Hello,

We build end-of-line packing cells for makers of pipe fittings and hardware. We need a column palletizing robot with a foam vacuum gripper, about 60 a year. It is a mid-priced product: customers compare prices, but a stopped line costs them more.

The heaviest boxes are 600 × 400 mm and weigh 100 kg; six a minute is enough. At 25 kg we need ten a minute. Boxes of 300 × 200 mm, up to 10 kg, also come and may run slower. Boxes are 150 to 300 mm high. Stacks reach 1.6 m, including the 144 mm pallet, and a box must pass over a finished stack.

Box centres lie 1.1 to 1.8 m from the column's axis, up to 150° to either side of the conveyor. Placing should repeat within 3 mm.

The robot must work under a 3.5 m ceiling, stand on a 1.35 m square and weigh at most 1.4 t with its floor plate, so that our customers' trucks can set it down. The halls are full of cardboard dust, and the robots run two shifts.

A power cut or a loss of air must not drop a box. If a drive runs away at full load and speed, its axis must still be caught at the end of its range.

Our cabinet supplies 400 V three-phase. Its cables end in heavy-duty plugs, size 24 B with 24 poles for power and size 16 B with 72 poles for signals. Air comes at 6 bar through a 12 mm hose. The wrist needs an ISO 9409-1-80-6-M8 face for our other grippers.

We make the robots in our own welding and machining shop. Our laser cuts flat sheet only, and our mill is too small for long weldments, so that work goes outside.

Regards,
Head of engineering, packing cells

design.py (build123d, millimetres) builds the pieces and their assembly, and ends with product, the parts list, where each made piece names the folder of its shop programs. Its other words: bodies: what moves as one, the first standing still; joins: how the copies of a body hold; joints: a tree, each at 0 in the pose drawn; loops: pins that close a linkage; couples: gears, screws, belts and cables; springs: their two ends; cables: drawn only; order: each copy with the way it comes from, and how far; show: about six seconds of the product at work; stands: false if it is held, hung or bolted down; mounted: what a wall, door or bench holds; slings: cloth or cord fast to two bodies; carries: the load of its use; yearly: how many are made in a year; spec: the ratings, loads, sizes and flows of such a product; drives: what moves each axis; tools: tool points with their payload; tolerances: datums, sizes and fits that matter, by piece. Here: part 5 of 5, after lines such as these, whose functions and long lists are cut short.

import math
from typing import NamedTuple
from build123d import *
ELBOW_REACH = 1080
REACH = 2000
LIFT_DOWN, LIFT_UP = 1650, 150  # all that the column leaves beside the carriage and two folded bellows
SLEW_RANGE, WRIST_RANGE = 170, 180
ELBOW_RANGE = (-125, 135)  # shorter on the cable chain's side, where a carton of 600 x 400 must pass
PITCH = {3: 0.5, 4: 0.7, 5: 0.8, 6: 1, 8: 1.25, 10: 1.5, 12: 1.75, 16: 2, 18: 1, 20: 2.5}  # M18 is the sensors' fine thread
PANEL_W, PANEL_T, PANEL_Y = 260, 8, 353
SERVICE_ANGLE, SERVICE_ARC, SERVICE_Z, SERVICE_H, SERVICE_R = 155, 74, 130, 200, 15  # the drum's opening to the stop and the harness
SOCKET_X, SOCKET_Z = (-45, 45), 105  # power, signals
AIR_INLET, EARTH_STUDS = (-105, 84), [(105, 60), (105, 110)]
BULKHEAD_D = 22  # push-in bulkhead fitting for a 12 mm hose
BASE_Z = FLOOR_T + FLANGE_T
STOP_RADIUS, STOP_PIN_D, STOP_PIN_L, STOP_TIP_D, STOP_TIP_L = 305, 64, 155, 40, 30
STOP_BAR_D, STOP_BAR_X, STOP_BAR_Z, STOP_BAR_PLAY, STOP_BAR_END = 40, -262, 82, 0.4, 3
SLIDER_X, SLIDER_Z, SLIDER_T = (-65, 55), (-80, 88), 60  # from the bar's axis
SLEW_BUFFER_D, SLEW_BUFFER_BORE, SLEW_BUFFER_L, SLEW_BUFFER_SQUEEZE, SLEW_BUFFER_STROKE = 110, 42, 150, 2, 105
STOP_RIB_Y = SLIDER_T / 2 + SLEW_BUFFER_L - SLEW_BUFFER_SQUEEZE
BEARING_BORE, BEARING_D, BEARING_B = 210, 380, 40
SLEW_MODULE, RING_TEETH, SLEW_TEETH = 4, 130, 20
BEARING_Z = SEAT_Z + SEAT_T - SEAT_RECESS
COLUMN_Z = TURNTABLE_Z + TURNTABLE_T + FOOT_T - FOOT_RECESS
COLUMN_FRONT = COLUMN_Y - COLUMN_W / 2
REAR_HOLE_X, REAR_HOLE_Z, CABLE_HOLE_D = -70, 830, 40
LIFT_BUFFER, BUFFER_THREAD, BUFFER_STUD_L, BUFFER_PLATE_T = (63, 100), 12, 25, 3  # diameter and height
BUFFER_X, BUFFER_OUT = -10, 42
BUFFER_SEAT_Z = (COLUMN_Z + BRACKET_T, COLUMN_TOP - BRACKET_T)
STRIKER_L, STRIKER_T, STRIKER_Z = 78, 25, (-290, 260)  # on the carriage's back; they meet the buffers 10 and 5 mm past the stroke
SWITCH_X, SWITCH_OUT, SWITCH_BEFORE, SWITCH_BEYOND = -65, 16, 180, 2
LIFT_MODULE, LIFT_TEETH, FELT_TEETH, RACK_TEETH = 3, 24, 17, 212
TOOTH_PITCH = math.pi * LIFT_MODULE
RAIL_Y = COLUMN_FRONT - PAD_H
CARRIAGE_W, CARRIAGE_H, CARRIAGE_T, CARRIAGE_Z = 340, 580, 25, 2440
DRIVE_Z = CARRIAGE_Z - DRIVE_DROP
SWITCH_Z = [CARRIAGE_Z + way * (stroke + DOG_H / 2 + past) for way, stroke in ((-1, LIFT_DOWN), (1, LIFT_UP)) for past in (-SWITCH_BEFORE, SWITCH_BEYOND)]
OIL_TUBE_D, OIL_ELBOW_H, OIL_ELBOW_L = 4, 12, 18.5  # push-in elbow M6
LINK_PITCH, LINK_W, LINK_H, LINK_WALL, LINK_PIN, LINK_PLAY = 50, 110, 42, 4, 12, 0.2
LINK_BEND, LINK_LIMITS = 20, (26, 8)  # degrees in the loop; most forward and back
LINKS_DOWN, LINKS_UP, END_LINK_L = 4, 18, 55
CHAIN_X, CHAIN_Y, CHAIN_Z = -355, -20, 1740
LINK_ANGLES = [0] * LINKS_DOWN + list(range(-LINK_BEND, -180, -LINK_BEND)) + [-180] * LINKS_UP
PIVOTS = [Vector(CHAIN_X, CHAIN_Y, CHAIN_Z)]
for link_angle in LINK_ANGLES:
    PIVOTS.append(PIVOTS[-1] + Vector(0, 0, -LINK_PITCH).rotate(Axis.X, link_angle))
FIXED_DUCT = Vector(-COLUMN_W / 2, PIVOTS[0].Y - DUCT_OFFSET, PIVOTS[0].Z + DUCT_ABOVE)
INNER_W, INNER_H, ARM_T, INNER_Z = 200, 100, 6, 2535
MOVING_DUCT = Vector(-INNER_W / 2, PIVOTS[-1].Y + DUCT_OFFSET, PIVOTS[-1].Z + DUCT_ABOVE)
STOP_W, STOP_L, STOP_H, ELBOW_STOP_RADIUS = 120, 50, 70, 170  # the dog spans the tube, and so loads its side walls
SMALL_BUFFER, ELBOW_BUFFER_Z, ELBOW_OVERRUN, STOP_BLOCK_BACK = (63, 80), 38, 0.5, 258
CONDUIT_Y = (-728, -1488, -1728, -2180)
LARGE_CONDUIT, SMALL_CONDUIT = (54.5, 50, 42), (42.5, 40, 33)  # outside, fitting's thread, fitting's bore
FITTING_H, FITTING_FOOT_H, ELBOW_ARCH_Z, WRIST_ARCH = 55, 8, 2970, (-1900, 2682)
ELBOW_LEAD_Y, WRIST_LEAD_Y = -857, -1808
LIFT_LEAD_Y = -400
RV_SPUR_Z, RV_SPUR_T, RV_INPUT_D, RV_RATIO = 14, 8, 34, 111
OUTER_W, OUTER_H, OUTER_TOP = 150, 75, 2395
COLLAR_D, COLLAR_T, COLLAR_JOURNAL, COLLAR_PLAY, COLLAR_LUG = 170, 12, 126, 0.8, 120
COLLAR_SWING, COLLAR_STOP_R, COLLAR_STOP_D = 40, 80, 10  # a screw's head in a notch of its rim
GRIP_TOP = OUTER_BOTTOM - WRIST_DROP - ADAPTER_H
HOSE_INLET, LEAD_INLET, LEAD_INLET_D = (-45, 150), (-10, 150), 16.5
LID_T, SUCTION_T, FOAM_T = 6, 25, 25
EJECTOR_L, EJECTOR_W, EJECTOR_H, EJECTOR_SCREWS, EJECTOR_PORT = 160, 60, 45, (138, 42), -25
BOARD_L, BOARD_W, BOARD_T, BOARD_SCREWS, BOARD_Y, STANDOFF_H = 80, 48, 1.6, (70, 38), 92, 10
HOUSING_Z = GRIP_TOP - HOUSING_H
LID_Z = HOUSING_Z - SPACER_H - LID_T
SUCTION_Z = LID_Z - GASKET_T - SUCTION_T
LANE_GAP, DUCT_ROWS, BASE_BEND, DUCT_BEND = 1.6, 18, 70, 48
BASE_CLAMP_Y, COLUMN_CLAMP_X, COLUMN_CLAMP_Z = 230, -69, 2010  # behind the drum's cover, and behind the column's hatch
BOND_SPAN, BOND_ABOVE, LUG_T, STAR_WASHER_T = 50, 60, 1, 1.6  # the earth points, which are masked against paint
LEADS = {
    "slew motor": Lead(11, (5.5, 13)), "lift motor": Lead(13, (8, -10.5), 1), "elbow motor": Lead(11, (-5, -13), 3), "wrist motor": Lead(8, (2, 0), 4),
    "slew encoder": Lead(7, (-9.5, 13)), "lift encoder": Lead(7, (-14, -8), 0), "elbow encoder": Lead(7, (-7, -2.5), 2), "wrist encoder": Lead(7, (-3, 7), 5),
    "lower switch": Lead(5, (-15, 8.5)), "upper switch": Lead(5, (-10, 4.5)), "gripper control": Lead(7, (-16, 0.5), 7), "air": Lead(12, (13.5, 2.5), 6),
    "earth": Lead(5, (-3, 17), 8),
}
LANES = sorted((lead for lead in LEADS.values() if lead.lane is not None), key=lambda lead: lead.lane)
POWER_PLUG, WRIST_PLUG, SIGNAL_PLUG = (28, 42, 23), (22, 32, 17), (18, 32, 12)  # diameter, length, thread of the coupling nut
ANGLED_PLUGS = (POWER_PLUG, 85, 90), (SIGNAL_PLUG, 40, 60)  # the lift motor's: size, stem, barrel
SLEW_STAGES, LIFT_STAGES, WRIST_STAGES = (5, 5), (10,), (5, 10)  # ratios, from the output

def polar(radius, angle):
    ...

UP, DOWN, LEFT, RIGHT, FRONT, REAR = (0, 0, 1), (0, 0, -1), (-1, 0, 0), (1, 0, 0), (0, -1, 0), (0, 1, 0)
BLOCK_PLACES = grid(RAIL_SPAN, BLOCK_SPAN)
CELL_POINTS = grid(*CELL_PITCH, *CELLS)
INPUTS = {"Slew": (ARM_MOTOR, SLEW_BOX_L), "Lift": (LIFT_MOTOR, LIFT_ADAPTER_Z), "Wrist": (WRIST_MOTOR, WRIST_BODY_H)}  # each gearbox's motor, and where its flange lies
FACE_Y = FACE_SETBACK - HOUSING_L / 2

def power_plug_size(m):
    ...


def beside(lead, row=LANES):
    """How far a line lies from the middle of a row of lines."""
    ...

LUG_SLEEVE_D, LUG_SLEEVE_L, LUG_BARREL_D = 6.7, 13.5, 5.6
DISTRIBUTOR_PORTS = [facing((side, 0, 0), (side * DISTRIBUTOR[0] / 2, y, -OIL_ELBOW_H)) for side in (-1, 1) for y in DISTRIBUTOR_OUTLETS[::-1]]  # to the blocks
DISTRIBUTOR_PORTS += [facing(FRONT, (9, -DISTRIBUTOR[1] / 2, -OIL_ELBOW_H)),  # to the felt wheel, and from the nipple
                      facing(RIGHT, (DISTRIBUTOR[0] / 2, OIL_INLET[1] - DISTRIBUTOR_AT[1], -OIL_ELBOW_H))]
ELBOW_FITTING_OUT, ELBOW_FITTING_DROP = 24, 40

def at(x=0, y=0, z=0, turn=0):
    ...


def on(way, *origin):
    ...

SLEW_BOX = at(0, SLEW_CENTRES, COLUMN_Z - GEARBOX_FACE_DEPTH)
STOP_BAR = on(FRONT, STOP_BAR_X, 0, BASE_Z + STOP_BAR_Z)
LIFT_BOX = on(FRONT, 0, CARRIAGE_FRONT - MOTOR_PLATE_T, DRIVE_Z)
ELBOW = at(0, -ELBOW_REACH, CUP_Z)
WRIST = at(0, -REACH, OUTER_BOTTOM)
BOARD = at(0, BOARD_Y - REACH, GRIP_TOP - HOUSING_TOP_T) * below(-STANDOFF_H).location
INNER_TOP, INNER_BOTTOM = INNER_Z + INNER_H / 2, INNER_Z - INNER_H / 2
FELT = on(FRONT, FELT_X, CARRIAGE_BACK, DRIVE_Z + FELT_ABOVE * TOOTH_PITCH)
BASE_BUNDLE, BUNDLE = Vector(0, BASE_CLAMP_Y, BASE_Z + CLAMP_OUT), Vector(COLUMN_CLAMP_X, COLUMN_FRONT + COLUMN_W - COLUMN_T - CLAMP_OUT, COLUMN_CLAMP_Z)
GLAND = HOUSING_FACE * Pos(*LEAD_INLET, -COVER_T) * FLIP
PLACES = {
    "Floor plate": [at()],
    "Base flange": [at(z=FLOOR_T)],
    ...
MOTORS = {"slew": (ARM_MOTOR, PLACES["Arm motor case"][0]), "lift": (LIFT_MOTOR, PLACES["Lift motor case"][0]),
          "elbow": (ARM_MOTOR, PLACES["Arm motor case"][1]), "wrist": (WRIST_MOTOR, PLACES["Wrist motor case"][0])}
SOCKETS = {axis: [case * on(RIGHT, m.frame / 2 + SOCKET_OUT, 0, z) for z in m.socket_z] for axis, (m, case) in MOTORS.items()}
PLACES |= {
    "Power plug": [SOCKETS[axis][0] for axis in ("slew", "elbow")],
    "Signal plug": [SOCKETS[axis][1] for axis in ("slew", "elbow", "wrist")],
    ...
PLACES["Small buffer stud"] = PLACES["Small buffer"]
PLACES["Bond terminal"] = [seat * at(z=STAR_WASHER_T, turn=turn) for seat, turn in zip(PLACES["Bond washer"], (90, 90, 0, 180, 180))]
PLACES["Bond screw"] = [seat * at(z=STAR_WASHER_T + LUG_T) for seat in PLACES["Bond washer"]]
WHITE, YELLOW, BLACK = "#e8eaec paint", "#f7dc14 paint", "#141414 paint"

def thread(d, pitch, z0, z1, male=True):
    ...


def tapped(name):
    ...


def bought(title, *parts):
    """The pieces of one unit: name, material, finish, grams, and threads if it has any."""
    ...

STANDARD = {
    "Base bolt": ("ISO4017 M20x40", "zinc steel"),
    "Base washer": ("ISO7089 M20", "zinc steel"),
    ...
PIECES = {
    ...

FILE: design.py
    **bought("cycloidal reducer size 110, 111:1, 1078 N m, tilting moment 2940 N m, 1 arcmin",
             ("Reducer case", "steel", "blackened steel", 8200, tapped("Reducer case")), ("Reducer carrier", "steel", "steel", 5200, tapped("Reducer carrier")),
             ("Reducer bearing", "bearing steel", "ground steel", 600), ("Reducer crankshaft", "steel", "ground steel", 380), ("Reducer disc", "steel", "steel", 1500),
             ("Reducer input gear", "steel", "ground steel", 190), ("Reducer seal", "rubber NBR", "black rubber", 30)),
    **bought("bolted crossed roller bearing 210 x 380 x 40 with grease groove, static 281 kN", ("Slew bearing outer ring", "bearing steel", "ground steel", 11895),
             ("Slew bearing inner ring", "bearing steel", "ground steel", 9405, tapped("Slew bearing inner ring"))),
    **bought("profile rail and carriage 35, standard, 2450 long, 49.5 kN", ("Rail", "bearing steel", "ground steel", 15440),
             ("Rail block", "bearing steel", "ground steel", 1450, tapped("Rail block"))),
    **bought("rack module 3, 29 x 29 x 1998, hardened and ground", ("Rack", "hardened steel", "ground steel", 11400)),
    **bought("felt lubricating pinion module 3, 17 teeth, on its stud", ("Felt wheel", "felt", "grey felt", 20),
             ("Felt wheel stud", "steel", "zinc steel", 90, [thread(10, PITCH[10], 0, 14)])),
    **bought("way bellows 340 x 137, 48 folds 28 deep, 96 to 2150 long, with end frames", ("Lower bellows", "fabric", "#161616 plastic", 1500), ("Upper bellows", "fabric", "#161616 plastic", 1500),
             ("Bellows frame", "steel", BLACK, 420, tapped("Bellows frame")), ("Bellows foot frame", "steel", "grey paint", 580)),
    **bought("closed cable chain 34 x 93 inside, pitch 50, with end brackets and strain relief", ("Chain link", "PA6-GF30", "black plastic", 70),
             ("Chain strain relief", "rubber EPDM", "black rubber", 32),
             ("Chain fixed end", "PA6-GF30", "black plastic", 110, tapped("Chain fixed end")), ("Chain moving end", "PA6-GF30", "black plastic", 110, tapped("Chain moving end"))),
    **bought("heavy-duty bulkhead socket size 24 B, 24 poles and earth, 500 V 16 A, two locking levers", ("Harness socket", "aluminium", "grey paint", 340)),
    **bought("heavy-duty bulkhead socket size 16 B, 72 poles and earth, 250 V 10 A, two locking levers", ("Signal socket", "aluminium", "grey paint", 270)),
    **bought("crimp ring terminal M8, yellow, 4-6 mm2", ("Earth terminal", "copper, tinned", "tin", 2.4)),
    **bought("crimp ring terminal M6, yellow, 4-6 mm2", ("Bond terminal", "copper, tinned", "tin", 2)),
    **bought("serrated washer for M8, DIN 6798 A", ("Earth washer", "spring steel", "zinc steel", 0.8)),
    **bought("serrated washer for M6, DIN 6798 A", ("Bond washer", "spring steel", "zinc steel", 0.4)),
    **bought("pipe clamp DIN 3015-1 size 5, 42 mm, as the harness's strain relief", ("Harness clamp", "PP", "green plastic", 30)),
    **bought("rubber cable star 43.5 x 30 for 13 lines, a multi-hole strain relief grommet", ("Cable star", "rubber NBR", "black rubber", 27)),
    **bought("progressive grease distributor, 5 push-in outlets for tube 4", ("Grease distributor", "aluminium", "aluminium", 90, tapped("Grease distributor"))),
    **bought("elbow fitting M6 for oil tube 4", ("Oil elbow", "brass", "nickel", 7, [thread(6, PITCH[6], 0, -5)])),
    **bought("push-in bulkhead fitting for hose 12", ("Air inlet", "brass", "nickel", 70, [thread(BULKHEAD_D, 1, 0, -24)])),
    **bought("push-in bulkhead elbow for hose 12", ("Hose elbow", "brass", "black plastic", 70, [thread(BULKHEAD_D, 1, 0, -20)])),
    **bought("lock nut M22x1", ("Bulkhead nut", "brass", "nickel", 10, [thread(BULKHEAD_D, 1, 0, -5, False)])),
    **bought("ball-joint conduit fitting 54.5, M50x1.5", ("Large conduit fitting", "aluminium", "aluminium", 90, [thread(LARGE_CONDUIT[1], 1.5, 0, -13)]),
             ("Large conduit cuff", "PA6", "black plastic", 45)),
    **bought("ball-joint conduit fitting 42.5, M40x1.5", ("Small conduit fitting", "aluminium", "aluminium", 68, [thread(SMALL_CONDUIT[1], 1.5, 0, -13)]),
             ("Small conduit cuff", "PA6", "black plastic", 35)),
    **bought("lock nut M50x1.5", ("Large conduit nut", "PA6", "black plastic", 9, [thread(LARGE_CONDUIT[1], 1.5, 0, -7, False)])),
    **bought("lock nut M40x1.5", ("Small conduit nut", "PA6", "black plastic", 7, [thread(SMALL_CONDUIT[1], 1.5, 0, -7, False)])),
    **bought("grommet for hole 40, wall 6", ("Arm grommet", "rubber EPDM", "black rubber", 7)),
    **bought("grommet for hole 40, wall 8", ("Column grommet", "rubber EPDM", "black rubber", 8)),
    **bought("rectangular grommet for hole 50 x 40, wall 8", ("Duct grommet", "rubber EPDM", "black rubber", 8)),
    **bought("lock nut M16x1.5", ("Gland nut", "PA6", "light grey plastic", 1.5, [thread(16, 1.5, 0, -5, False)])),
    **bought("blanking grommet for hole 70, wall 8", ("Hand hole plug", "rubber EPDM", "black rubber", 22)),
    **bought("blanking grommet for hole 25, wall 6", ("Side plug", "rubber EPDM", "black rubber", 4)),
    **bought("oval blanking grommet for hole 80 x 55, wall 5", ("Port plug", "rubber EPDM", "#5c5e5a plastic", 40)),
    **bought("shim ring 8 x 14 x 1, steel, DIN 988", ("Large gasket ring", "steel", "steel", 0.8)),
    **bought("polyurethane stop buffer 63 x 100, 90 Shore A, 500 J at 25 kN, stud M12", ("Lift buffer", "TPU", "black rubber", 360),
             ("Lift buffer stud", "steel", "zinc steel", 95, [thread(BUFFER_THREAD, PITCH[BUFFER_THREAD], 0, -BUFFER_STUD_L)])),
    **bought("polyurethane stop buffer 63 x 80, 95 Shore A, 650 J at 41 kN, stud M12", ("Small buffer", "TPU", "#ecc81e plastic", 285),
             ("Small buffer stud", "steel", "zinc steel", 95, [thread(BUFFER_THREAD, PITCH[BUFFER_THREAD], 0, -BUFFER_STUD_L)])),
    **bought("cellular polyurethane compression spring 110 x 42 x 150, 1550 J at 50 kN", ("Slew buffer", "polyurethane foam", "beige foam", 730)),
    **bought("self-closing vacuum flow valve M6, shuts at 45 l/min and then leaks 2 l/min", ("Cell valve", "brass", "brass", 8, [thread(6, PITCH[6], 0, -6)])),
    **bought("inductive proximity sensor M18x1, 8 mm, 24 V PNP, with M12 plug", ("Limit switch", "brass", "nickel", 70, [thread(18, PITCH[18], 0, -40)])),
    **bought("grease nipple M6, DIN 71412 A, straight", ("Grease nipple", "steel", "zinc steel", 3, [thread(6, PITCH[6], 0, -5.5)])),
    **bought("hexagon standoff M3 x 10, male-female, brass", ("Standoff", "brass", "brass", 2, [thread(3, PITCH[3], 0, -6), thread(3, PITCH[3], STANDOFF_H, STANDOFF_H - 7, False)])),
    **bought("multistage vacuum ejector 6 bar, 700 l/min, with normally open suction and normally shut blow-off solenoid valves 24 V 2 W, non-return flap and vacuum switch",
             ("Ejector", "aluminium", "aluminium", 900), ("Ejector valve", "plastic", "black plastic", 60), ("Vacuum switch", "plastic", "blue plastic", 35),
             ("Ejector flap", "rubber NBR", "black rubber", 0.6)),
    "Motor O-ring": {"bought": "ORING 110x2.5", "material": "rubber NBR"},
    "Reducer O-ring": {"bought": "ORING 182x2.5", "material": "rubber NBR"},
    "Ejector O-ring": {"bought": "ORING 20x2", "material": "rubber NBR"},
    **{name: {"bought": title, "finish": finish} for name, (title, finish) in STANDARD.items()},
}


def copies(*names):
    """Every copy of each piece named; a name with a number stands for that copy alone."""
    return [copy for name in names for copy in ([f"{name}-{k + 1}" for k in range(len(PLACES[name]))] if name in PLACES else [name])]


def stator_parts(name, k=0):
    counts = {"case": 1, "stator": 1, "brake": 1, "encoder": 1, "label": 1, "bearing": 2, "end screw": 4}
    return [copy for part, n in counts.items() if f"{name} {part}" in PLACES for copy in copies(f"{name} {part}")[n * k:n * (k + 1)]]


def bonds(*numbers):
    return [f"Bond {part}-{k}" for k in numbers for part in ("washer", "terminal", "screw")]


# ======== Bodies and joints

LINKS = [f"chain link {k + 1}" for k in range(len(LINK_ANGLES))]
BODIES = {
    "base": [],
    "column": copies("Slew bearing inner ring", "Bearing hub", "Turntable", "Turntable screw", "Cable sleeve", "Sleeve screw", "Foot dowel", "Foot screw", "Column foot",
                     "Stop pin", "Left column shell", "Right column shell", "Gusset", "Column top plate", "Column cap", "Cap screw", "Buffer bracket", "Lift buffer",
                     "Lift buffer stud", "Rail pad", "Rack pad", "Rail", "Rack", "Rail screw", "Rack screw", "Rack dowel", "Limit switch", "Hatch cover", "Window flap", "Window frame",
                     "Hatch screw", "Hand hole plug", "Column grommet", "Fixed duct", "Chain hanger-1", "Chain fixed end", "Chain screw-1", "Chain screw-2",
                     "Bellows foot frame", "Lower bellows", "Upper bellows", "Bellows frame-3", "Bellows end screw", "Slew gearbox case", "Slew gearbox bearing",
                     "Power plug-1", "Signal plug-1", "Duct flange-1", "Chain strain relief-1", "Stop pin screw", "Jack screw", "Jack nut", "Clamp bracket-2",
                     "Cable star-2", "Duct grommet")
              + copies("Harness clamp")[2:] + copies("Harness clamp screw")[2:] + bonds(1, 2)
              + copies("Duct screw")[:4] + copies("Gearbox bolt")[:4] + copies("Arm motor screw")[:4] + stator_parts("Arm motor"),
    "carriage": copies("Carriage plate", "Rail block", "Block screw", "Switch dog", "Dog screw", "Side cover", "Side cover screw", "Bellows plate",
                       "Bellows plate screw", "Bellows frame-1", "Bellows frame-2", "Bellows frame screw", "Felt wheel stud", "Grease nipple-1", "Grease nipple-2", "Motor plate",
                       "Motor plate washer", "Motor plate bolt", "Lift gearbox case", "Lift gearbox bearing", "Lift motor screw", "Inner arm tube", "Keel", "Keel cap", "Root rib",
                       "Moving duct", "Chain hanger-2", "Chain moving end", "Chain screw-3", "Chain screw-4", "Elbow cup", "Stop block", "Small buffer",
                       "Small buffer stud", "Buffer striker", "Mesh dowel", "Elbow dowel-1", "Reducer case", "Reducer bearing", "Reducer seal", "Reducer case screw", "Motor O-ring",
                       "Arm grommet-1", "Arm grommet-2", "Large conduit plate-1", "Large conduit fitting-1", "Large conduit nut-1", "Power plug-2", "Angled power plug",
                       "Signal plug-2", "Angled signal plug", "Duct flange-2", "Chain strain relief-2", "Oil elbow", "Lift motor eye", "Reducer O-ring",
                       "Lift gearbox adapter", "Grease outlet washer", "Grease outlet screw", "Grease distributor", "Distributor screw", "Large conduit cuff-1")
                + bonds(3, 4) + copies("Duct screw")[4:] + copies("Gearbox bolt")[4:] + copies("Arm motor screw")[4:] + copies("Conduit plate screw")[:4]
                + stator_parts("Lift motor") + stator_parts("Arm motor", 1),
    "outer arm": copies("Elbow hub", "Outer arm tube", "Outer arm rib", "Wrist cup", "Stop dog", "Reducer carrier", "Reducer crankshaft", "Reducer disc",
                        "Reducer output screw", "Elbow cover", "Elbow cover screw", "Arm grommet-3", "Large conduit plate-2", "Large conduit fitting-2", "Large conduit nut-2",
                        "Small conduit plate", "Small conduit fitting-1", "Small conduit nut-1", "Wrist gearbox case", "Wrist gearbox bearing", "Wrist gearbox screw",
                        "Wrist motor screw", "Signal plug-3", "Wrist power plug", "Elbow dowel-2", "Large conduit cuff-2", "Small conduit cuff-1")
                 + bonds(5) + copies("Conduit plate screw")[4:] + stator_parts("Wrist motor"),
    "gripper": copies("Wrist gearbox flange", "Wrist gearbox output planet", "Tool adapter", "Tool dowel", "Tool screw", "Gripper top", "Gripper top screw", "Gripper side",
                      "Gripper cover", "Gripper cover screw", "Side plug", "Cover gland", "Gland nut", "Hose elbow", "Bulkhead nut-2", "Collar stop screw",
                      "Cell valve", "Ejector flap", "Standoff", "Valve board", "Board screw", "Spacer", "Spacer screw", "Suction lid", "Lid gasket",
                      "Lid screw", "Suction plate", "Foam pad", "Ejector", "Ejector valve", "Vacuum switch", "Ejector screw", "Ejector O-ring",
                      "Small gasket ring", "Large gasket ring", "Clinch nut"),
    "conduit collar": copies("Conduit collar", "Conduit tab", "Tab screw", "Small conduit fitting-2", "Small conduit cuff-2", "Small conduit nut-2"),
    "stop slider": copies("Stop slider"),
    "slew pinion": copies("Slew gearbox shaft", "Slew pinion", "End washer-1", "Pinion screw-1") + copies("Slew gearbox planet")[:3],
    "slew stage": copies("Slew gearbox carrier") + copies("Slew gearbox planet")[3:],
    "slew rotor": copies("Arm motor rotor-1", "Slew gearbox sun", "Clamp screw-1"),
    "lift pinion": copies("Lift gearbox shaft", "Lift gearbox planet", "Lift pinion", "End washer-2", "Pinion screw-2"),
    "lift rotor": copies("Lift motor rotor", "Lift gearbox sun", "Clamp screw-2"),
    "felt wheel": copies("Felt wheel"),
    "elbow rotor": copies("Arm motor rotor-2", "Reducer input gear", "Input gear screw"),
    "wrist stage": copies("Wrist gearbox carrier", "Wrist gearbox input planet"),
    "wrist rotor": copies("Wrist motor rotor", "Wrist gearbox sun", "Clamp screw-3"),
    **{link: [copy] for link, copy in zip(LINKS, copies("Chain link"))},
}


def hinge(name, parent, place, child=None, **more):
    return {"name": name, "type": "hinge", "on": parent, "moves": child or name, "at": list(place.position), "axis": list(place.z_axis.direction), **more}


def chain_bend(pivot, lift):
    """How far the chain is bent at a pivot: its loop rolls along at half the carriage's speed."""
    first = LINKS_DOWN - lift / (2 * LINK_PITCH)
    return -LINK_BEND * max(0, min(1, pivot - first + 1, first + 180 / LINK_BEND - pivot))


JOINTS = [
    hinge("slew", "base", at(z=BEARING_Z + BEARING_B / 2), "column", range=[-SLEW_RANGE, SLEW_RANGE]),
    {"name": "lift", "type": "slide", "on": "column", "moves": "carriage", "at": [0, RAIL_Y, CARRIAGE_Z], "axis": UP, "range": [-LIFT_DOWN, LIFT_UP]},
    hinge("elbow", "carriage", ELBOW, "outer arm", range=list(ELBOW_RANGE)),
    hinge("wrist", "outer arm", WRIST, "gripper", range=[-WRIST_RANGE, WRIST_RANGE]),  # no hard stop: its drive monitors this limit on the absolute encoder
    hinge("conduit collar", "gripper", PLACES["Conduit collar"][0], range=[-COLLAR_SWING, COLLAR_SWING], holds_by="load"),  # the conduit pulls it round
    {"name": "stop slider", "type": "slide", "on": "base", "moves": "stop slider", "at": list(STOP_BAR.position), "axis": REAR, "range": [-SLEW_BUFFER_STROKE, SLEW_BUFFER_STROKE]},
    *[hinge(name, "column", SLEW_BOX) for name in ("slew pinion", "slew stage", "slew rotor")],
    *[hinge(name, "carriage", LIFT_BOX) for name in ("lift pinion", "lift rotor")],
    hinge("felt wheel", "carriage", FELT),
    hinge("elbow rotor", "carriage", ELBOW),
    *[hinge(name, "outer arm", WRIST) for name in ("wrist stage", "wrist rotor")],
    *[hinge(link, parent, on(RIGHT, *PIVOTS[k]), limp=True, range=[-LINK_LIMITS[0] - chain_bend(k, 0), LINK_LIMITS[1] - chain_bend(k, 0)])
      for k, (link, parent) in enumerate(zip(LINKS, ["column", *LINKS]))],
]


def geared(follows, drive, ratio, *between, **more):
    return {"follows": follows, "drive": drive, "ratio": ratio, "between": copies(*between), **more}


COUPLES = [
    geared("slew pinion", "slew", RING_TEETH / SLEW_TEETH, "Slew pinion", "Ring gear"),
    geared("slew stage", "slew pinion", SLEW_STAGES[0], "Slew gearbox carrier", "Slew gearbox shaft", unit=True),
    geared("slew rotor", "slew stage", SLEW_STAGES[1], "Slew gearbox sun", "Slew gearbox carrier", unit=True),
    geared("lift pinion", "lift", -360 / (LIFT_TEETH * TOOTH_PITCH), "Lift pinion", "Rack"),
    geared("lift rotor", "lift pinion", LIFT_STAGES[0], "Lift gearbox sun", "Lift gearbox shaft", unit=True),
    geared("felt wheel", "lift", -360 / (FELT_TEETH * TOOTH_PITCH), "Felt wheel", "Rack"),
    geared("elbow rotor", "elbow", RV_RATIO, "Reducer input gear", "Reducer crankshaft-1", unit=True),
    geared("wrist stage", "wrist", WRIST_STAGES[0], "Wrist gearbox carrier", "Wrist gearbox output planet-1", unit=True),
    geared("wrist rotor", "wrist stage", WRIST_STAGES[1], "Wrist gearbox sun", "Wrist gearbox input planet-1", unit=True),
]


def welded(piece, *others):
    return [[a, b, "weld"] for a in copies(piece) for b in copies(*others)]


JOINS = [  # MAG fillet and butt welds
    *welded("Base flange", "Pedestal", "Base rib", "Stop rib", "Stop brace", "Clamp bracket-1", "Drum", "Socket panel"),
    *welded("Pedestal", "Bearing seat", "Base rib", "Stop rib", "Stop brace"),
    *welded("Stop rib-1", "Stop brace-1"),
    *welded("Stop rib-2", "Stop brace-2"),
    *welded("Drum", "Socket panel"),
    *welded("Column foot", "Left column shell", "Right column shell", "Gusset", "Buffer bracket-1"),
    *welded("Left column shell", "Right column shell", "Column top plate", "Gusset-3", "Gusset-4", "Rail pad-1", "Buffer bracket", "Clamp bracket-2"),
    *welded("Right column shell", "Column top plate", "Gusset-1", "Gusset-2", "Rail pad-2", "Rack pad", "Buffer bracket"),
    *welded("Fixed duct", "Chain hanger-1", "Duct flange-1"),
    *welded("Moving duct", "Chain hanger-2", "Duct flange-2"),
    *welded("Carriage plate", "Inner arm tube", "Keel", "Root rib", "Buffer striker"),
    *welded("Inner arm tube", "Keel", "Root rib-1", "Root rib-2", "Elbow cup", "Stop block"),
    *welded("Keel", "Keel cap", "Root rib-3", "Root rib-4"),
    *welded("Outer arm tube", "Elbow hub", "Wrist cup", "Outer arm rib", "Stop dog"),
    *welded("Gripper top", "Gripper side"),
    *[[f"{box} gearbox sun-1", f"{name} motor rotor-1", "clamp"] for box, name in zip(INPUTS, ("Arm", "Lift", "Wrist"))],
    ["Foot dowel-1", "Turntable-1", "press"],
    *[[pin, "Rack pad-1", "press"] for pin in copies("Rack dowel")],
    ["Tool dowel-1", "Wrist gearbox flange-1", "press"],
    ["Tool dowel-2", "Tool adapter-1", "press"],
    *[[pin, "Carriage plate-1", "press"] for pin in copies("Mesh dowel")],
    ["Ring gear dowel-1", "Bearing seat-1", "press"],
    ["Elbow dowel-1", "Reducer case-1", "press"],
    ["Elbow dowel-2", "Reducer carrier-1", "press"],
    *[[star, half, "clamp"] for star, half in zip(copies("Cable star"), copies("Harness clamp")[::2])],
    *[[nut, f"Gripper cover-{k // 4 + 1}", "press"] for k, nut in enumerate(copies("Clinch nut"))],
    ["Foam pad-1", "Suction plate-1", "glue"],
    *[["Lower bellows-1", frame, "glue"] for frame in ("Bellows foot frame-1", "Bellows frame-1")],  # the fabric comes bonded to its end frames
    *[["Upper bellows-1", frame, "glue"] for frame in ("Bellows frame-2", "Bellows frame-3")],
]

# ======== Harness

SOCKET_BACK = PANEL_Y + PANEL_T - 16


def point(body, x, y, z, way):
    return [body, [x, y, z], list(Vector(way).normalized())]


def plugged(body, axis, socket):
    """The last point of a motor's power (0) or encoder (1) cable."""
    if axis == "lift":
        _, stem, barrel = ANGLED_PLUGS[socket]
        return point(body, *(SOCKETS[axis][socket] * Pos(0, barrel, stem)).position, REAR)
    place = SOCKETS[axis][socket] * Pos(0, 0, (SIGNAL_PLUG if socket else power_plug_size(MOTORS[axis][0]))[1])
    return point(body, *place.position, -place.z_axis.direction)


def through_base(name):
    """From the panel through the base's clamp and up the sleeve to the column's clamp; over this 1.8 m the bundle twists as the column turns."""
    x, dz = LEADS[name].packed
    z = BASE_BUNDLE.Z + dz
    if name == "earth":
        start = [lug("base", PLACES["Earth terminal"][1], 1), point("base", -60, SOCKET_BACK - 25, z + 18, (0.3, -1, 0))]
    elif name == "air":
        start = [point("base", -AIR_INLET[0], PANEL_Y - 12, BASE_Z + AIR_INLET[1], FRONT)]
    else:
        start = [point("base", x - SOCKET_X["motor" not in name], SOCKET_BACK, z + 10, FRONT)]
    return start + [point("base", x, BASE_CLAMP_Y + 22, z, FRONT), point("base", x, BASE_CLAMP_Y - 22, z, FRONT), point("base", x, BASE_BEND, z, FRONT),
                    point("base", x, dz, BASE_BUNDLE.Z + BASE_BEND, UP), by_clamp(name, (0, 0, -25), UP), by_clamp(name, (0, 0, 25), UP)]


def by_clamp(name, offset, way):
    return point("column", *(BUNDLE + Vector(LEADS[name].packed) + Vector(offset)), way)


def lug(body, terminal, out):
    """Where a wire leaves (1) or enters (-1) a ring terminal."""
    return point(body, *(terminal * Pos(2 * LUG_SLEEVE_L, 0, LUG_BARREL_D / 2)).position, out * terminal.x_axis.direction)


def through_chain(name):
    """Over and down to the fixed duct, through the chain, in which nine lines lie side by side, and by the moving duct into the inner arm."""
    lead = LEADS[name]
    row, dz = (LANES[:4], DUCT_ROWS / 2) if lead.lane < 4 else (LANES[4:], -DUCT_ROWS / 2)
    x, dy = CHAIN_X + beside(lead), beside(lead, row)
    drop = FIXED_DUCT.X + 15 + DUCT_BEND + dz, FIXED_DUCT.Y + dy
    path = [by_clamp(name, (0, -55, 150), FRONT), point("column", *drop, BUNDLE.Z + 80, DOWN), point("column", *drop, FIXED_DUCT.Z + DUCT_BEND, DOWN),
            point("column", FIXED_DUCT.X + 15, FIXED_DUCT.Y + dy, FIXED_DUCT.Z + dz, LEFT),
            point("column", x + DUCT_BEND, FIXED_DUCT.Y + dy, FIXED_DUCT.Z + dz, LEFT), point("column", x, PIVOTS[0].Y, FIXED_DUCT.Z + dz - DUCT_BEND, DOWN)]
    path += [point(link, x, (a.Y + b.Y) / 2, (a.Z + b.Z) / 2, b - a) for link, a, b in zip(LINKS, PIVOTS, PIVOTS[1:])]
    return path + [point("carriage", x, PIVOTS[-1].Y, MOVING_DUCT.Z + dz - DUCT_BEND, UP), point("carriage", x + DUCT_BEND, MOVING_DUCT.Y + dy, MOVING_DUCT.Z + dz, RIGHT),
                   point("carriage", MOVING_DUCT.X + 10, MOVING_DUCT.Y + dy, MOVING_DUCT.Z + dz, RIGHT)]


def elbow_arch(dx=0, out=0):
    """The large conduit's middle line, or a line inside it that lies aside by dx and outward by out."""
    return [point("carriage", dx, CONDUIT_Y[0] + out, INNER_TOP + FITTING_H, UP), point("carriage", dx, -ELBOW_REACH, ELBOW_ARCH_Z + out, FRONT),
            point("outer arm", dx, CONDUIT_Y[1] - out, OUTER_TOP + FITTING_H, DOWN)]


def wrist_arch(dx=0):
    return [point("outer arm", dx, CONDUIT_Y[2], OUTER_TOP + FITTING_H, UP), point("outer arm", dx, *WRIST_ARCH, FRONT),
            point("conduit collar", dx, CONDUIT_Y[3], GRIP_TOP + COLLAR_T + FITTING_H, DOWN)]


def over_elbow(dx, out):
    low, lower = INNER_Z - 20 - out, OUTER_TOP - OUTER_H + 22 + out
    return [point("carriage", dx, -500, low, FRONT), point("carriage", dx, CONDUIT_Y[0] + 70, low, FRONT), point("carriage", dx, CONDUIT_Y[0] + out, INNER_TOP - 8, UP),
            *elbow_arch(dx, out), point("outer arm", dx, CONDUIT_Y[1] - out, OUTER_TOP - 5, DOWN), point("outer arm", dx, CONDUIT_Y[1] - 55, lower, FRONT)]


def over_wrist(dx):
    return [point("outer arm", dx, CONDUIT_Y[2] + 55, OUTER_TOP - 60, FRONT), point("outer arm", dx, CONDUIT_Y[2], OUTER_TOP - 5, UP), *wrist_arch(dx),
            point("conduit collar", dx, CONDUIT_Y[3], GRIP_TOP, DOWN)]


def slack_loop(dy):
    """The loop in front of the gripper, which lets the collar swing. The control line is tied behind the hose."""
    return [point("gripper", -90, HOSE_Y - 25 + dy, 2125, (-1, 0, -0.15)), point("gripper", -190, HOSE_Y - 15 + dy, 2050, DOWN),
            point("gripper", -155, HOSE_Y - 15 + dy, 1950, (0.5, 0, -1)), point("gripper", -98, HOSE_Y - 10 + dy, 1900, RIGHT)]


def earth_over_elbow():
    x, inner, outer = 16, PLACES["Bond terminal"][2], PLACES["Bond terminal"][4]
    return [lug("carriage", inner, 1), point("carriage", x + 6, CONDUIT_Y[0] - 50, INNER_Z - 15, UP), point("carriage", x, CONDUIT_Y[0], INNER_TOP - 8, UP), *elbow_arch(x),
            point("outer arm", x, CONDUIT_Y[1], OUTER_TOP - 5, DOWN), point("outer arm", -5, CONDUIT_Y[1] + 30, OUTER_TOP - 28, (-0.6, 1, 0)),
            point("outer arm", -22, CONDUIT_Y[1] + 50, OUTER_TOP - 46, DOWN), lug("outer arm", outer, -1)]


def to_slew_motor(name, socket):
    end, z = plugged("column", "slew", socket), REAR_HOLE_Z + 6 - 14 * socket
    return [by_clamp(name, (0, 0, 170), UP), by_clamp(name, (60, 10, 230), RIGHT), by_clamp(name, (120, 20, 170), DOWN), by_clamp(name, (120, 20, -700), DOWN),
            point("column", REAR_HOLE_X, 90 - 14 * socket, REAR_HOLE_Z + 60, DOWN),
            point("column", REAR_HOLE_X, 145, z, REAR), point("column", REAR_HOLE_X, 200, z, REAR),
            point("column", REAR_HOLE_X - 45, 245, z - 20, (-1, 0, -1)), point("column", *(Vector(end[1]) - Vector(end[2]) * 45 + Vector(0, 0, 45)), DOWN), end]


def to_lift_motor(socket):
    end, y = plugged("carriage", "lift", socket), LIFT_LEAD_Y + 6 - 14 * socket
    return [point("carriage", 70, y, INNER_Z, RIGHT), point("carriage", 108, y, INNER_Z, RIGHT), point("carriage", 156, y, INNER_Z - 50, DOWN),
            point("carriage", 125, y - 40, DRIVE_Z - 60, (0, -0.5, -1)), point("carriage", 95, end[1][1] + 5, end[1][2], FRONT),
            point("carriage", 48, end[1][1] - 48, end[1][2], LEFT), end]


def to_upright_motor(body, axis, socket, y, top):
    x = 6 - 14 * socket
    return [point(body, -40 - 12 * socket, y + 110, top - 55, FRONT), point(body, x, y, top - 3, (0, -0.35, 1)), plugged(body, axis, socket)]


def to_limit_switch(z, way):
    return [point("column", SWITCH_X, COLUMN_FRONT + 110, z - 35 * way[2], way), point("column", SWITCH_X, COLUMN_FRONT + 75, z, FRONT)]


def to_rail_block(port, elbow, x, z):
    start, end = PLACES["Grease distributor"][0] * port.location, (elbow * Pos(0, -OIL_ELBOW_L, OIL_ELBOW_H)).position
    lane, way = math.copysign(80 if z > 0 else 62, x), (x, 0, 0)
    return [point("carriage", *start.position, way), point("carriage", lane, end.Y, start.position.Z - 22, DOWN), point("carriage", lane, end.Y, end.Z + 22, DOWN),
            point("carriage", *end, way)]


BOARD_PLUGS = {"J1": (0, 18), "J2": (-22, -17), "J3": (-4, -17), "J4": (18, -17)}  # control line, suction valve, blow-off valve, vacuum switch


def board_plug(name, way):
    return point("gripper", *(BOARD * Pos(*BOARD_PLUGS[name], BOARD_T)).position, way)


def cable(d, path, finish="black rubber"):
    return {"d": d, "finish": finish, "through": path}


def line(name, last_part):
    """A line of the harness, from the base to what it serves."""
    return cable(LEADS[name].d, through_base(name) + (through_chain(name) if LEADS[name].lane is not None else []) + last_part)


HOSE_X, HOSE_Z, HOSE_Y = HOSE_INLET[0], HOUSING_Z + HOSE_INLET[1], FACE_Y - ELBOW_FITTING_OUT - REACH

# ======== Order of assembly


def put(names, way=UP, travel=100):
    return {"put": copies(*names) if isinstance(names, (list, tuple)) else copies(names), "from": list(way), "travel": travel}


def driven(*names, travel=90):
    """Screws, plugs and grommets: each comes in along its own axis."""
    ways = {}
    for copy in copies(*names):
        name, _, number = copy.rpartition("-")
        ways.setdefault(tuple(round(v, 6) for v in PLACES[name][int(number) - 1].z_axis.direction), []).append(copy)
    return [put(group, way, travel) for way, group in ways.items()]


def singly(*names, travel):
    """Screws in narrow places, one at a time."""
    return [step for copy in copies(*names) for step in driven(copy, travel=travel)]


def group(name, first, *steps):
    return {"group": name, "steps": [{"put": put(first)["put"]}, *steps]}


def unit(prefix):
    return [name for name in PLACES if name.startswith(prefix) and "screw" not in name]


def motor(name, k=0):
    return stator_parts(name, k) + [copies(f"{name} rotor")[k]]


def buffers(name, *numbers):
    return [put([f"{name}-{k}", f"{name} stud-{k}"], PLACES[name][k - 1].z_axis.direction, 40) for k in numbers]


def harness_clamp(k):
    """The base's is reached through the drum's opening, and the column's through the hatch."""
    return [put(copy, LEFT, 450) for copy in (f"Harness clamp-{2 * k - 1}", f"Cable star-{k}", f"Harness clamp-{2 * k}", copies("Harness clamp screw")[2 * k - 2:2 * k])]


def conduit_foot(plate, size, k, way=UP):
    name = f"{size.lower()} conduit foot {k}"
    return [group(name, plate, put([f"{size} conduit fitting-{k}", f"{size} conduit cuff-{k}"]), put(f"{size} conduit nut-{k}", DOWN)), put(f"@{name}", way)]


ORDER = [
    group("base weldment", "Base flange", put("Pedestal", UP, 200), put(["Base rib", "Stop rib", "Clamp bracket-1"], UP, 200), put("Stop brace", UP, 200),
          put("Bearing seat"), put("Socket panel", UP, 300), put("Drum", UP, 300)),
    group("column weldment", "Column foot", put("Left column shell"), put("Clamp bracket-2", RIGHT), put("Right column shell", RIGHT), put("Column top plate"), put("Rack pad", FRONT),
          put("Rail pad", FRONT), put("Buffer bracket", FRONT), put(["Gusset-1", "Gusset-2"], RIGHT), put(["Gusset-3", "Gusset-4"], LEFT)),
    group("fixed duct weldment", "Duct flange-1", put("Fixed duct", LEFT), put("Chain hanger-1", DOWN)),
    group("moving duct weldment", "Duct flange-2", put("Moving duct", LEFT), put("Chain hanger-2", DOWN)),

    group("inner arm weldment", "Carriage plate", put("Inner arm tube", FRONT), put("Keel", DOWN), put("Keel cap", DOWN), put("Root rib", FRONT), put("Elbow cup", FRONT, 150),
          put("Stop block", DOWN), put("Buffer striker", REAR)),
    group("outer arm weldment", "Outer arm tube", put("Elbow hub", REAR), put("Wrist cup", FRONT), put("Outer arm rib", DOWN), put("Stop dog")),
    group("gripper housing", "Gripper top", put("Gripper side-1", RIGHT), put("Gripper side-2", LEFT)),
    # Base and slew joint
    {"put": copies("Floor plate")},
    put("@base weldment"), *driven("Base washer"), *driven("Base bolt"),
    *[{"put": [copy], "path": [[0, y, 0], [-39, 0, 0], [0, 0, 300]]} for copy, y in zip(copies("Slew buffer"), (-57, 57))],
    {"put": copies("Stop slider"), "path": [[-42, 0, 0], [0, 0, 300]]}, put("Stop bar", REAR, 520), *driven("Stop bar screw"),
    *driven("Harness socket", "Signal socket", "Air inlet", "Earth bolt"), *driven("Socket screw"), put("Bulkhead nut-1", FRONT, 40),
    put("Earth washer", FRONT, 40), put("Earth terminal", FRONT, 40), put("Earth nut", FRONT, 40),
    put(unit("Slew bearing")), *driven("Bearing screw"), put("Ring gear"), *driven("Ring gear screw"), *driven("Ring gear dowel", "Grease nipple-3", travel=160),
    put("Bearing hub"), put("Turntable"), *driven("Turntable screw", "Foot dowel"), put("Cable sleeve", UP, 120), *driven("Sleeve screw"),
    # Column
    put("@column weldment", UP, 250), *singly("Foot screw", travel=55), put("Stop pin", UP, 170), *driven("Stop pin screw"),
    group("slew gearbox", unit("Slew gearbox"), put("Slew pinion", DOWN), *driven("End washer-1"), *driven("Pinion screw-1")),
    put("@slew gearbox", UP, 150), group("jack", "Jack screw", put("Jack nut", FRONT, 40)), put("@jack", REAR), *driven(*copies("Gearbox bolt")[:4], travel=200),
    put(motor("Arm motor")), *driven(*copies("Arm motor screw")[:4], "Clamp screw-1"),
    put("Rack", FRONT), *driven("Rack screw"), *driven("Rack dowel"), put("Rail", FRONT), *driven("Rail screw"), *driven("Limit switch"), *buffers("Lift buffer", 1, 2),
    # Carriage and lift drive
    put("Rail block", UP, 900), *driven(*copies("Oil elbow")[1:], travel=30),
    group("carriage", "@inner arm weldment", put("Switch dog", REAR), *driven("Dog screw"), put(unit("Felt wheel"), REAR), put("Grease distributor", REAR),
          *driven("Distributor screw", "Grease nipple-1", "Grease nipple-2", "Oil elbow-1"), *driven("Grease outlet washer"), *driven("Grease outlet screw"),
          *buffers("Small buffer", 1, 2), put("Bellows plate-1", DOWN), put("Bellows plate-2"), *driven("Bellows plate screw")),
    put("@carriage", FRONT, 200), *driven("Block screw"),
    group("lift gearbox", "Motor plate", put(unit("Lift gearbox"), FRONT, 120), *driven(*copies("Gearbox bolt")[4:], travel=120), put("Lift pinion", REAR),
          *driven("End washer-2"), *driven("Pinion screw-2")),
    put("@lift gearbox", FRONT, 150), *driven("Motor plate washer"), *driven("Motor plate bolt"), *driven("Mesh dowel"),
    put(motor("Lift motor") + ["Lift motor eye"], FRONT), *driven("Lift motor screw", "Clamp screw-2"),
    # Elbow and wrist
    group("reducer", [name for name in unit("Reducer") if name not in ("Reducer input gear", "Reducer O-ring")], *driven("Elbow dowel")),
    put("Reducer O-ring", DOWN), put("@reducer", DOWN), *driven("Reducer case screw", travel=170), put("Motor O-ring"),
    group("elbow motor", motor("Arm motor", 1), put("Reducer input gear", DOWN), *driven("Input gear screw")),
    put("@elbow motor", UP, 160), *driven(*copies("Arm motor screw")[4:]),
    put("@outer arm weldment", DOWN), *driven("Reducer output screw", travel=130), put("Elbow cover", DOWN), *driven("Elbow cover screw"),
    put(unit("Wrist gearbox"), DOWN), *driven("Wrist gearbox screw"), put(motor("Wrist motor")), *driven("Wrist motor screw", "Clamp screw-3"),
    # Gripper
    *driven("Tool dowel-1"), group("adapter", "Tool adapter", *driven("Tool dowel-2")), put("@adapter", DOWN), *driven("Tool screw"),
    group("gripper head", "@gripper housing", put("Conduit collar"), *driven("Collar stop screw")),
    put("@gripper head", DOWN), *driven("Gripper top screw", "Standoff"), *driven("Valve board"), *driven("Board screw"),
    group("suction head", "Suction plate", *driven("Cell valve"), put("Lid gasket"), put(["Small gasket ring", "Large gasket ring"]), put("Suction lid"), *driven("Lid screw"),
          put("Ejector O-ring"), put(["Ejector", "Ejector flap", "Ejector valve", "Vacuum switch"]), *driven("Ejector screw"), put("Foam pad", DOWN), put("Spacer")),
    put("@suction head", DOWN, 150), *driven("Spacer screw"),
    # Harness and covers
    *driven("Duct grommet"), put("@fixed duct weldment", LEFT), put("@moving duct weldment", LEFT), *driven("Duct screw"),
    put(["Chain fixed end", "Chain strain relief-1"], FRONT), put(["Chain moving end", "Chain strain relief-2"], REAR), *driven("Chain screw"),
    *[{"put": [link], "in_place": "opened"} for link in copies("Chain link")],  # the chain comes in one length, and its cheeks spring over the end brackets' pins
    *driven("Bond washer", travel=130), *singly("Bond terminal", travel=20), *driven("Bond screw", travel=130), *harness_clamp(1), *harness_clamp(2),
    *driven("Column grommet", "Arm grommet"),
    *conduit_foot("Large conduit plate-1", "Large", 1), *conduit_foot("Large conduit plate-2", "Large", 2),
    *conduit_foot("Small conduit plate", "Small", 1), *conduit_foot("Conduit tab", "Small", 2, FRONT), *driven("Conduit plate screw", "Tab screw", travel=60),
    *driven("Power plug", "Angled power plug", "Wrist power plug", "Signal plug", "Angled signal plug", travel=30),
    group("front cover", "Gripper cover-1", *driven(*copies("Clinch nut")[:4], "Hose elbow", "Cover gland", travel=40), put("Bulkhead nut-2", REAR), put("Gland nut", FRONT)),
    group("rear cover", "Gripper cover-2", *driven(*copies("Clinch nut")[4:], travel=40)),
    put("@front cover", FRONT), put("@rear cover", REAR), *driven("Gripper cover screw", "Side plug"),
    put("Column cap"), *driven("Cap screw"),
    put(["Lower bellows", "Bellows foot frame", "Bellows frame-1"], FRONT, 160), put(["Upper bellows", "Bellows frame-2", "Bellows frame-3"], FRONT, 160),
    *driven("Bellows end screw", "Bellows frame screw", travel=30),
    *driven("Side cover", travel=40), *driven("Side cover screw", travel=40),
    *driven("Hatch cover", "Window flap", "Hand hole plug"), *driven("Window frame"), *driven("Hatch screw"), put("Port plug", FRONT),
    {"put": copies("Drum cover"), "path": [[*polar(20, SERVICE_ANGLE), 0], [0, 0, 20], [*polar(150, SERVICE_ANGLE), 0]]}, *driven("Drum cover screw", travel=30),
]

# ======== One palletizing cycle


def stroke(start, end, seconds):
    """A move between two poses (slew, lift, elbow, wrist), in steps of a chain link at most. It takes a third of the time each to speed up, run and slow down."""
    links = max(1, round(abs(end[1] - start[1]) / (2 * LINK_PITCH)))
    count = links * math.ceil(6 / links)

    def time_at(share):
        return 1 - time_at(1 - share) if share > 0.5 else 2 / 3 * (math.sqrt(share) if share < 0.25 else share + 0.25)

    times = [seconds * time_at(k / count) for k in range(count + 1)]
    steps = []
    for k in range(1, count + 1):
        pose = dict(zip(MOTORS, (a + (b - a) * k / count for a, b in zip(start, end))))
        loop = {LINKS[n]: chain_bend(n, pose["lift"]) - chain_bend(n, 0) for n in range(2, len(LINKS) - 4)}
        steps.append({"move": pose | loop, "seconds": round(times[k] - times[k - 1], 2), "steady": True})
    return steps


HOME, PICK, CLEAR_OF_CONVEYOR, OVER_PALLET, PLACE = (0, 0, 0, 0), (-20, -900, 45, -25), (-20, -600, 45, -25), (50, -600, 85, -135), (50, -1000, 85, -135)

product = {
    "name": "Four-axis column palletizing robot",
    "yearly": 60,
    "pieces": PIECES,
    "bodies": BODIES,
    "joins": JOINS,
    "joints": JOINTS,
    "couples": COUPLES,
    "loops": [{"between": [LINKS[-1], "carriage"], "at": list(PIVOTS[-1]), "axis": RIGHT}],
    "slings": [[bellows_copy, "column", "carriage"] for bellows_copy in copies("Lower bellows", "Upper bellows")],
    "springs": [{"copy": spring, "from": ["base", list((STOP_BAR * Pos(0, 0, side * STOP_RIB_Y)).position)],
                 "to": ["stop slider", list((STOP_BAR * Pos(0, 0, side * SLIDER_T / 2)).position)]} for spring, side in zip(copies("Slew buffer"), (-1, 1))],
    # With 100 kg at full reach: slew 790 kg m2, 90 degrees in 2 s at 1240 N m; lift 3.5 kN at rest and 5.7 kN at 2.5 m/s2, and its brake holds 6.9 kN;
    # elbow 148 kg m2; wrist 5 kg m2. The cycle below takes 7.8 s with 100 kg; with 25 kg the drives allow 12 cycles a minute.
    "drives": [
        {"joint": "slew", "by": ["Arm motor stator-1", "Arm motor rotor-1"], "rated": 950, "peak": 2000, "speed": 110, "brake": True},  # 6.4 N m x 162.5 x 0.92
        {"joint": "lift", "by": ["Lift motor stator-1", "Lift motor rotor-1"], "rated": 4450, "peak": 10000, "speed": 940, "brake": True},  # 16.7 N m x 10 x 0.96 / 36 mm; 3.6 kN at full speed
        {"joint": "elbow", "by": ["Arm motor stator-2", "Arm motor rotor-2"], "rated": 570, "peak": 1400, "speed": 160, "brake": True},  # 6.4 N m x 111 x 0.8
        {"joint": "wrist", "by": ["Wrist motor stator-1", "Wrist motor rotor-1"], "rated": 110, "peak": 300, "speed": 360, "brake": True},  # 2.4 N m x 50 x 0.92
    ],
    "tools": [{"on": "Suction plate-1", "at": [0, -REACH, SUCTION_Z - FOAM_T], "payload_kg": 100}],
    # Power socket, 23 of its 24 poles, each cable 4 cores with earth and a brake pair:
    #   slew drive 400 V, 5 A (15 A peak), 1.5 mm2; lift drive 400 V, 9 A (21 A peak), 2.5 mm2, two contacts a phase;
    #   elbow drive 400 V, 5 A (15 A peak), 1.5 mm2; wrist drive 400 V, 2 A (6 A peak), 0.75 mm2; four brake relays 24 V, 0.9 A each.
    # Earth: beside the motors' own cores, 6 mm2 wires run from the power socket to the base, and on to column, inner arm and outer arm.
    #   Each ends under a screw of its own, on a serrated washer. The gripper has 24 V only.
    # Signal socket, too short for the power plug, 49 of its 72 poles: for each motor 8 cores and screen,
    #   of which 6 are the encoder's (5 V, 0.2 A; battery; data pair) and 2 the thermal protector's;
    #   two pairs of limit switches, 24 V, 15 mA each, 4 cores a pair, on the controller's inputs;
    #   the gripper's control line, 24 V, 0.5 A, 5 cores, fused on the valve board, which drives both valves and passes the vacuum switch's signal back.
    # Air inlet: 6 bar from the cell's receiver, through a 12 mm hose to the ejector. It sucks while its valves are without current, so a blown fuse,
    #   a broken core or a power cut keeps the grip; if the air fails, its flap shuts, and the vacuum switch halts the robot.
    "cables": [
        line("slew motor", to_slew_motor("slew motor", 0)),
        line("slew encoder", to_slew_motor("slew encoder", 1)),
        line("lift motor", to_lift_motor(0)),
        line("lift encoder", to_lift_motor(1)),
        line("elbow motor", to_upright_motor("carriage", "elbow", 0, ELBOW_LEAD_Y, INNER_TOP)),
        line("elbow encoder", to_upright_motor("carriage", "elbow", 1, ELBOW_LEAD_Y, INNER_TOP)),
        line("wrist motor", over_elbow(-8, 8) + to_upright_motor("outer arm", "wrist", 0, WRIST_LEAD_Y, OUTER_TOP)),
        line("wrist encoder", over_elbow(8, 8) + to_upright_motor("outer arm", "wrist", 1, WRIST_LEAD_Y, OUTER_TOP)),
        line("gripper control", over_elbow(8, -8) + over_wrist(8) + slack_loop(10) + [
            point("gripper", LEAD_INLET[0], HOSE_Y - 6, HOSE_Z - ELBOW_FITTING_DROP, UP), *[point("gripper", *(GLAND * Pos(0, 0, z)).position, REAR) for z in (-8, 25)],
            point("gripper", 0, 50 - REACH, HOSE_Z + 10, REAR), board_plug("J1", UP)]),
        line("air", over_elbow(-6, -8) + over_wrist(-6) + slack_loop(0) + [point("gripper", HOSE_X, HOSE_Y, HOSE_Z - ELBOW_FITTING_DROP, UP)]),
        cable(12, [point("gripper", HOSE_X, FACE_Y + 20 - REACH, HOSE_Z, REAR), point("gripper", EJECTOR_PORT, -REACH, LID_Z + LID_T + EJECTOR_H + 18, DOWN)]),  # on to the ejector
        line("lower switch", [by_clamp("lower switch", (40, -75, 200), (0.5, -1, 0)), by_clamp("lower switch", (80, -150, 100), DOWN), *to_limit_switch(SWITCH_Z[0], DOWN)]),
        line("upper switch", to_limit_switch(SWITCH_Z[2], UP)),
        *[cable(5, [point("column", SWITCH_X, COLUMN_FRONT + 75, SWITCH_Z[k], REAR), *to_limit_switch(SWITCH_Z[k + 1], way)])  # on from a twin plug to the second sensor
          for k, way in ((0, DOWN), (2, UP))],
        *[cable(LEADS["earth"].d, path, "green plastic") for path in (
            [lug("base", PLACES["Earth terminal"][0], 1), point("base", -10, SOCKET_BACK - 35, BASE_Z + 40, RIGHT),
             point("base", -SOCKET_X[0], SOCKET_BACK, BASE_Z + SOCKET_Z - 48, REAR)],
            [*through_base("earth"), by_clamp("earth", (0, 35, 90), UP), by_clamp("earth", (14, 21, 110), (1, -1, 0)), lug("column", PLACES["Bond terminal"][0], -1)],
            [lug("column", PLACES["Bond terminal"][1], 1), *through_chain("earth"), point("carriage", -BOND_SPAN / 2, -500, INNER_Z - 38, FRONT),
             lug("carriage", PLACES["Bond terminal"][3], -1)],
            earth_over_elbow())],
        *[cable(3.5, [board_plug(plug, DOWN), point("gripper", *(place * Pos(0, 0, height)).position, DOWN)])  # both valves and the vacuum switch
          for plug, place, height in zip(("J2", "J3", "J4"), PLACES["Ejector valve"] + PLACES["Vacuum switch"], (52, 52, 34))],
        *[cable(OIL_TUBE_D, path, "clear") for path in (  # fluid grease: to the distributor, and from it to the felt wheel and the blocks
            [point("carriage", *(PLACES["Oil elbow"][0] * Pos(0, -OIL_ELBOW_L, OIL_ELBOW_H)).position, LEFT),
             point("carriage", *(PLACES["Grease distributor"][0] * DISTRIBUTOR_PORTS[5].location).position, LEFT)],
            [point("carriage", *(PLACES["Grease distributor"][0] * DISTRIBUTOR_PORTS[4].location).position, DOWN),
             point("carriage", *(FELT * Pos(0, OIL_ELBOW_L, -OIL_ELBOW_H)).position, DOWN)],
            *[to_rail_block(port, elbow, *place) for port, elbow, place in zip(DISTRIBUTOR_PORTS, PLACES["Oil elbow"][1:], BLOCK_PLACES)])],
        cable(LARGE_CONDUIT[0], elbow_arch(), "black plastic"),
        cable(SMALL_CONDUIT[0], wrist_arch(), "black plastic"),
    ],
    "order": ORDER,
    "tolerances": {"together": [["Bearing seat", "Ring gear"], ["Carriage plate", "Motor plate"]]},  # dowelled once they are set
    "show": [*stroke(HOME, PICK, 1.5), {"move": {"lift": PICK[1]}, "seconds": 0.2}, *stroke(PICK, CLEAR_OF_CONVEYOR, 0.8), *stroke(CLEAR_OF_CONVEYOR, OVER_PALLET, 2),
             *stroke(OVER_PALLET, PLACE, 0.9), {"move": {"lift": PLACE[1]}, "seconds": 0.2}, *stroke(PLACE, OVER_PALLET, 0.9), *stroke(OVER_PALLET, HOME, 1.3)],
    "carries": [{"on": ["Suction plate-1"], "newtons": 980}],
    "stands": False,
    "mounted": ["Floor plate-1"],
    "spec": {"grams": 1130000,
             "volts": 400, "watts": 8250,
             "loads": [  # each end stop at its buffer's full stroke
                 {"on": "Stop pin-1", "newtons": 50000, "way": FRONT, "at": [STOP_RADIUS, STOP_TIP_D / 2, COLUMN_Z - STOP_PIN_L + STOP_TIP_L / 2]},
                 {"on": "Stop rib-1", "newtons": 50000, "way": REAR, "at": [STOP_BAR_X + STOP_BAR_D, STOP_RIB_Y, BASE_Z + STOP_BAR_Z]},
                 {"on": "Buffer bracket-1", "newtons": 25000, "way": DOWN, "at": [BUFFER_X, COLUMN_FRONT - BUFFER_OUT, BUFFER_SEAT_Z[0]]},
                 {"on": "Buffer striker-1", "newtons": 25000, "way": UP, "at": [BUFFER_X, COLUMN_FRONT - BUFFER_OUT, CARRIAGE_Z + STRIKER_Z[0]]},
                 {"on": "Stop dog-1", "newtons": 41000, "way": LEFT, "at": [STOP_W / 2, -ELBOW_REACH - ELBOW_STOP_RADIUS, INNER_BOTTOM - ELBOW_BUFFER_Z]}],
             "flows": [{"of": "air", "bar": -0.6, "in": [CELL_POINTS[0][0], CELL_POINTS[0][1] - REACH, SUCTION_Z - FOAM_T / 2],
                        "out": [0, -REACH, LID_Z + LID_T + 5], "bore": 2}]},
}
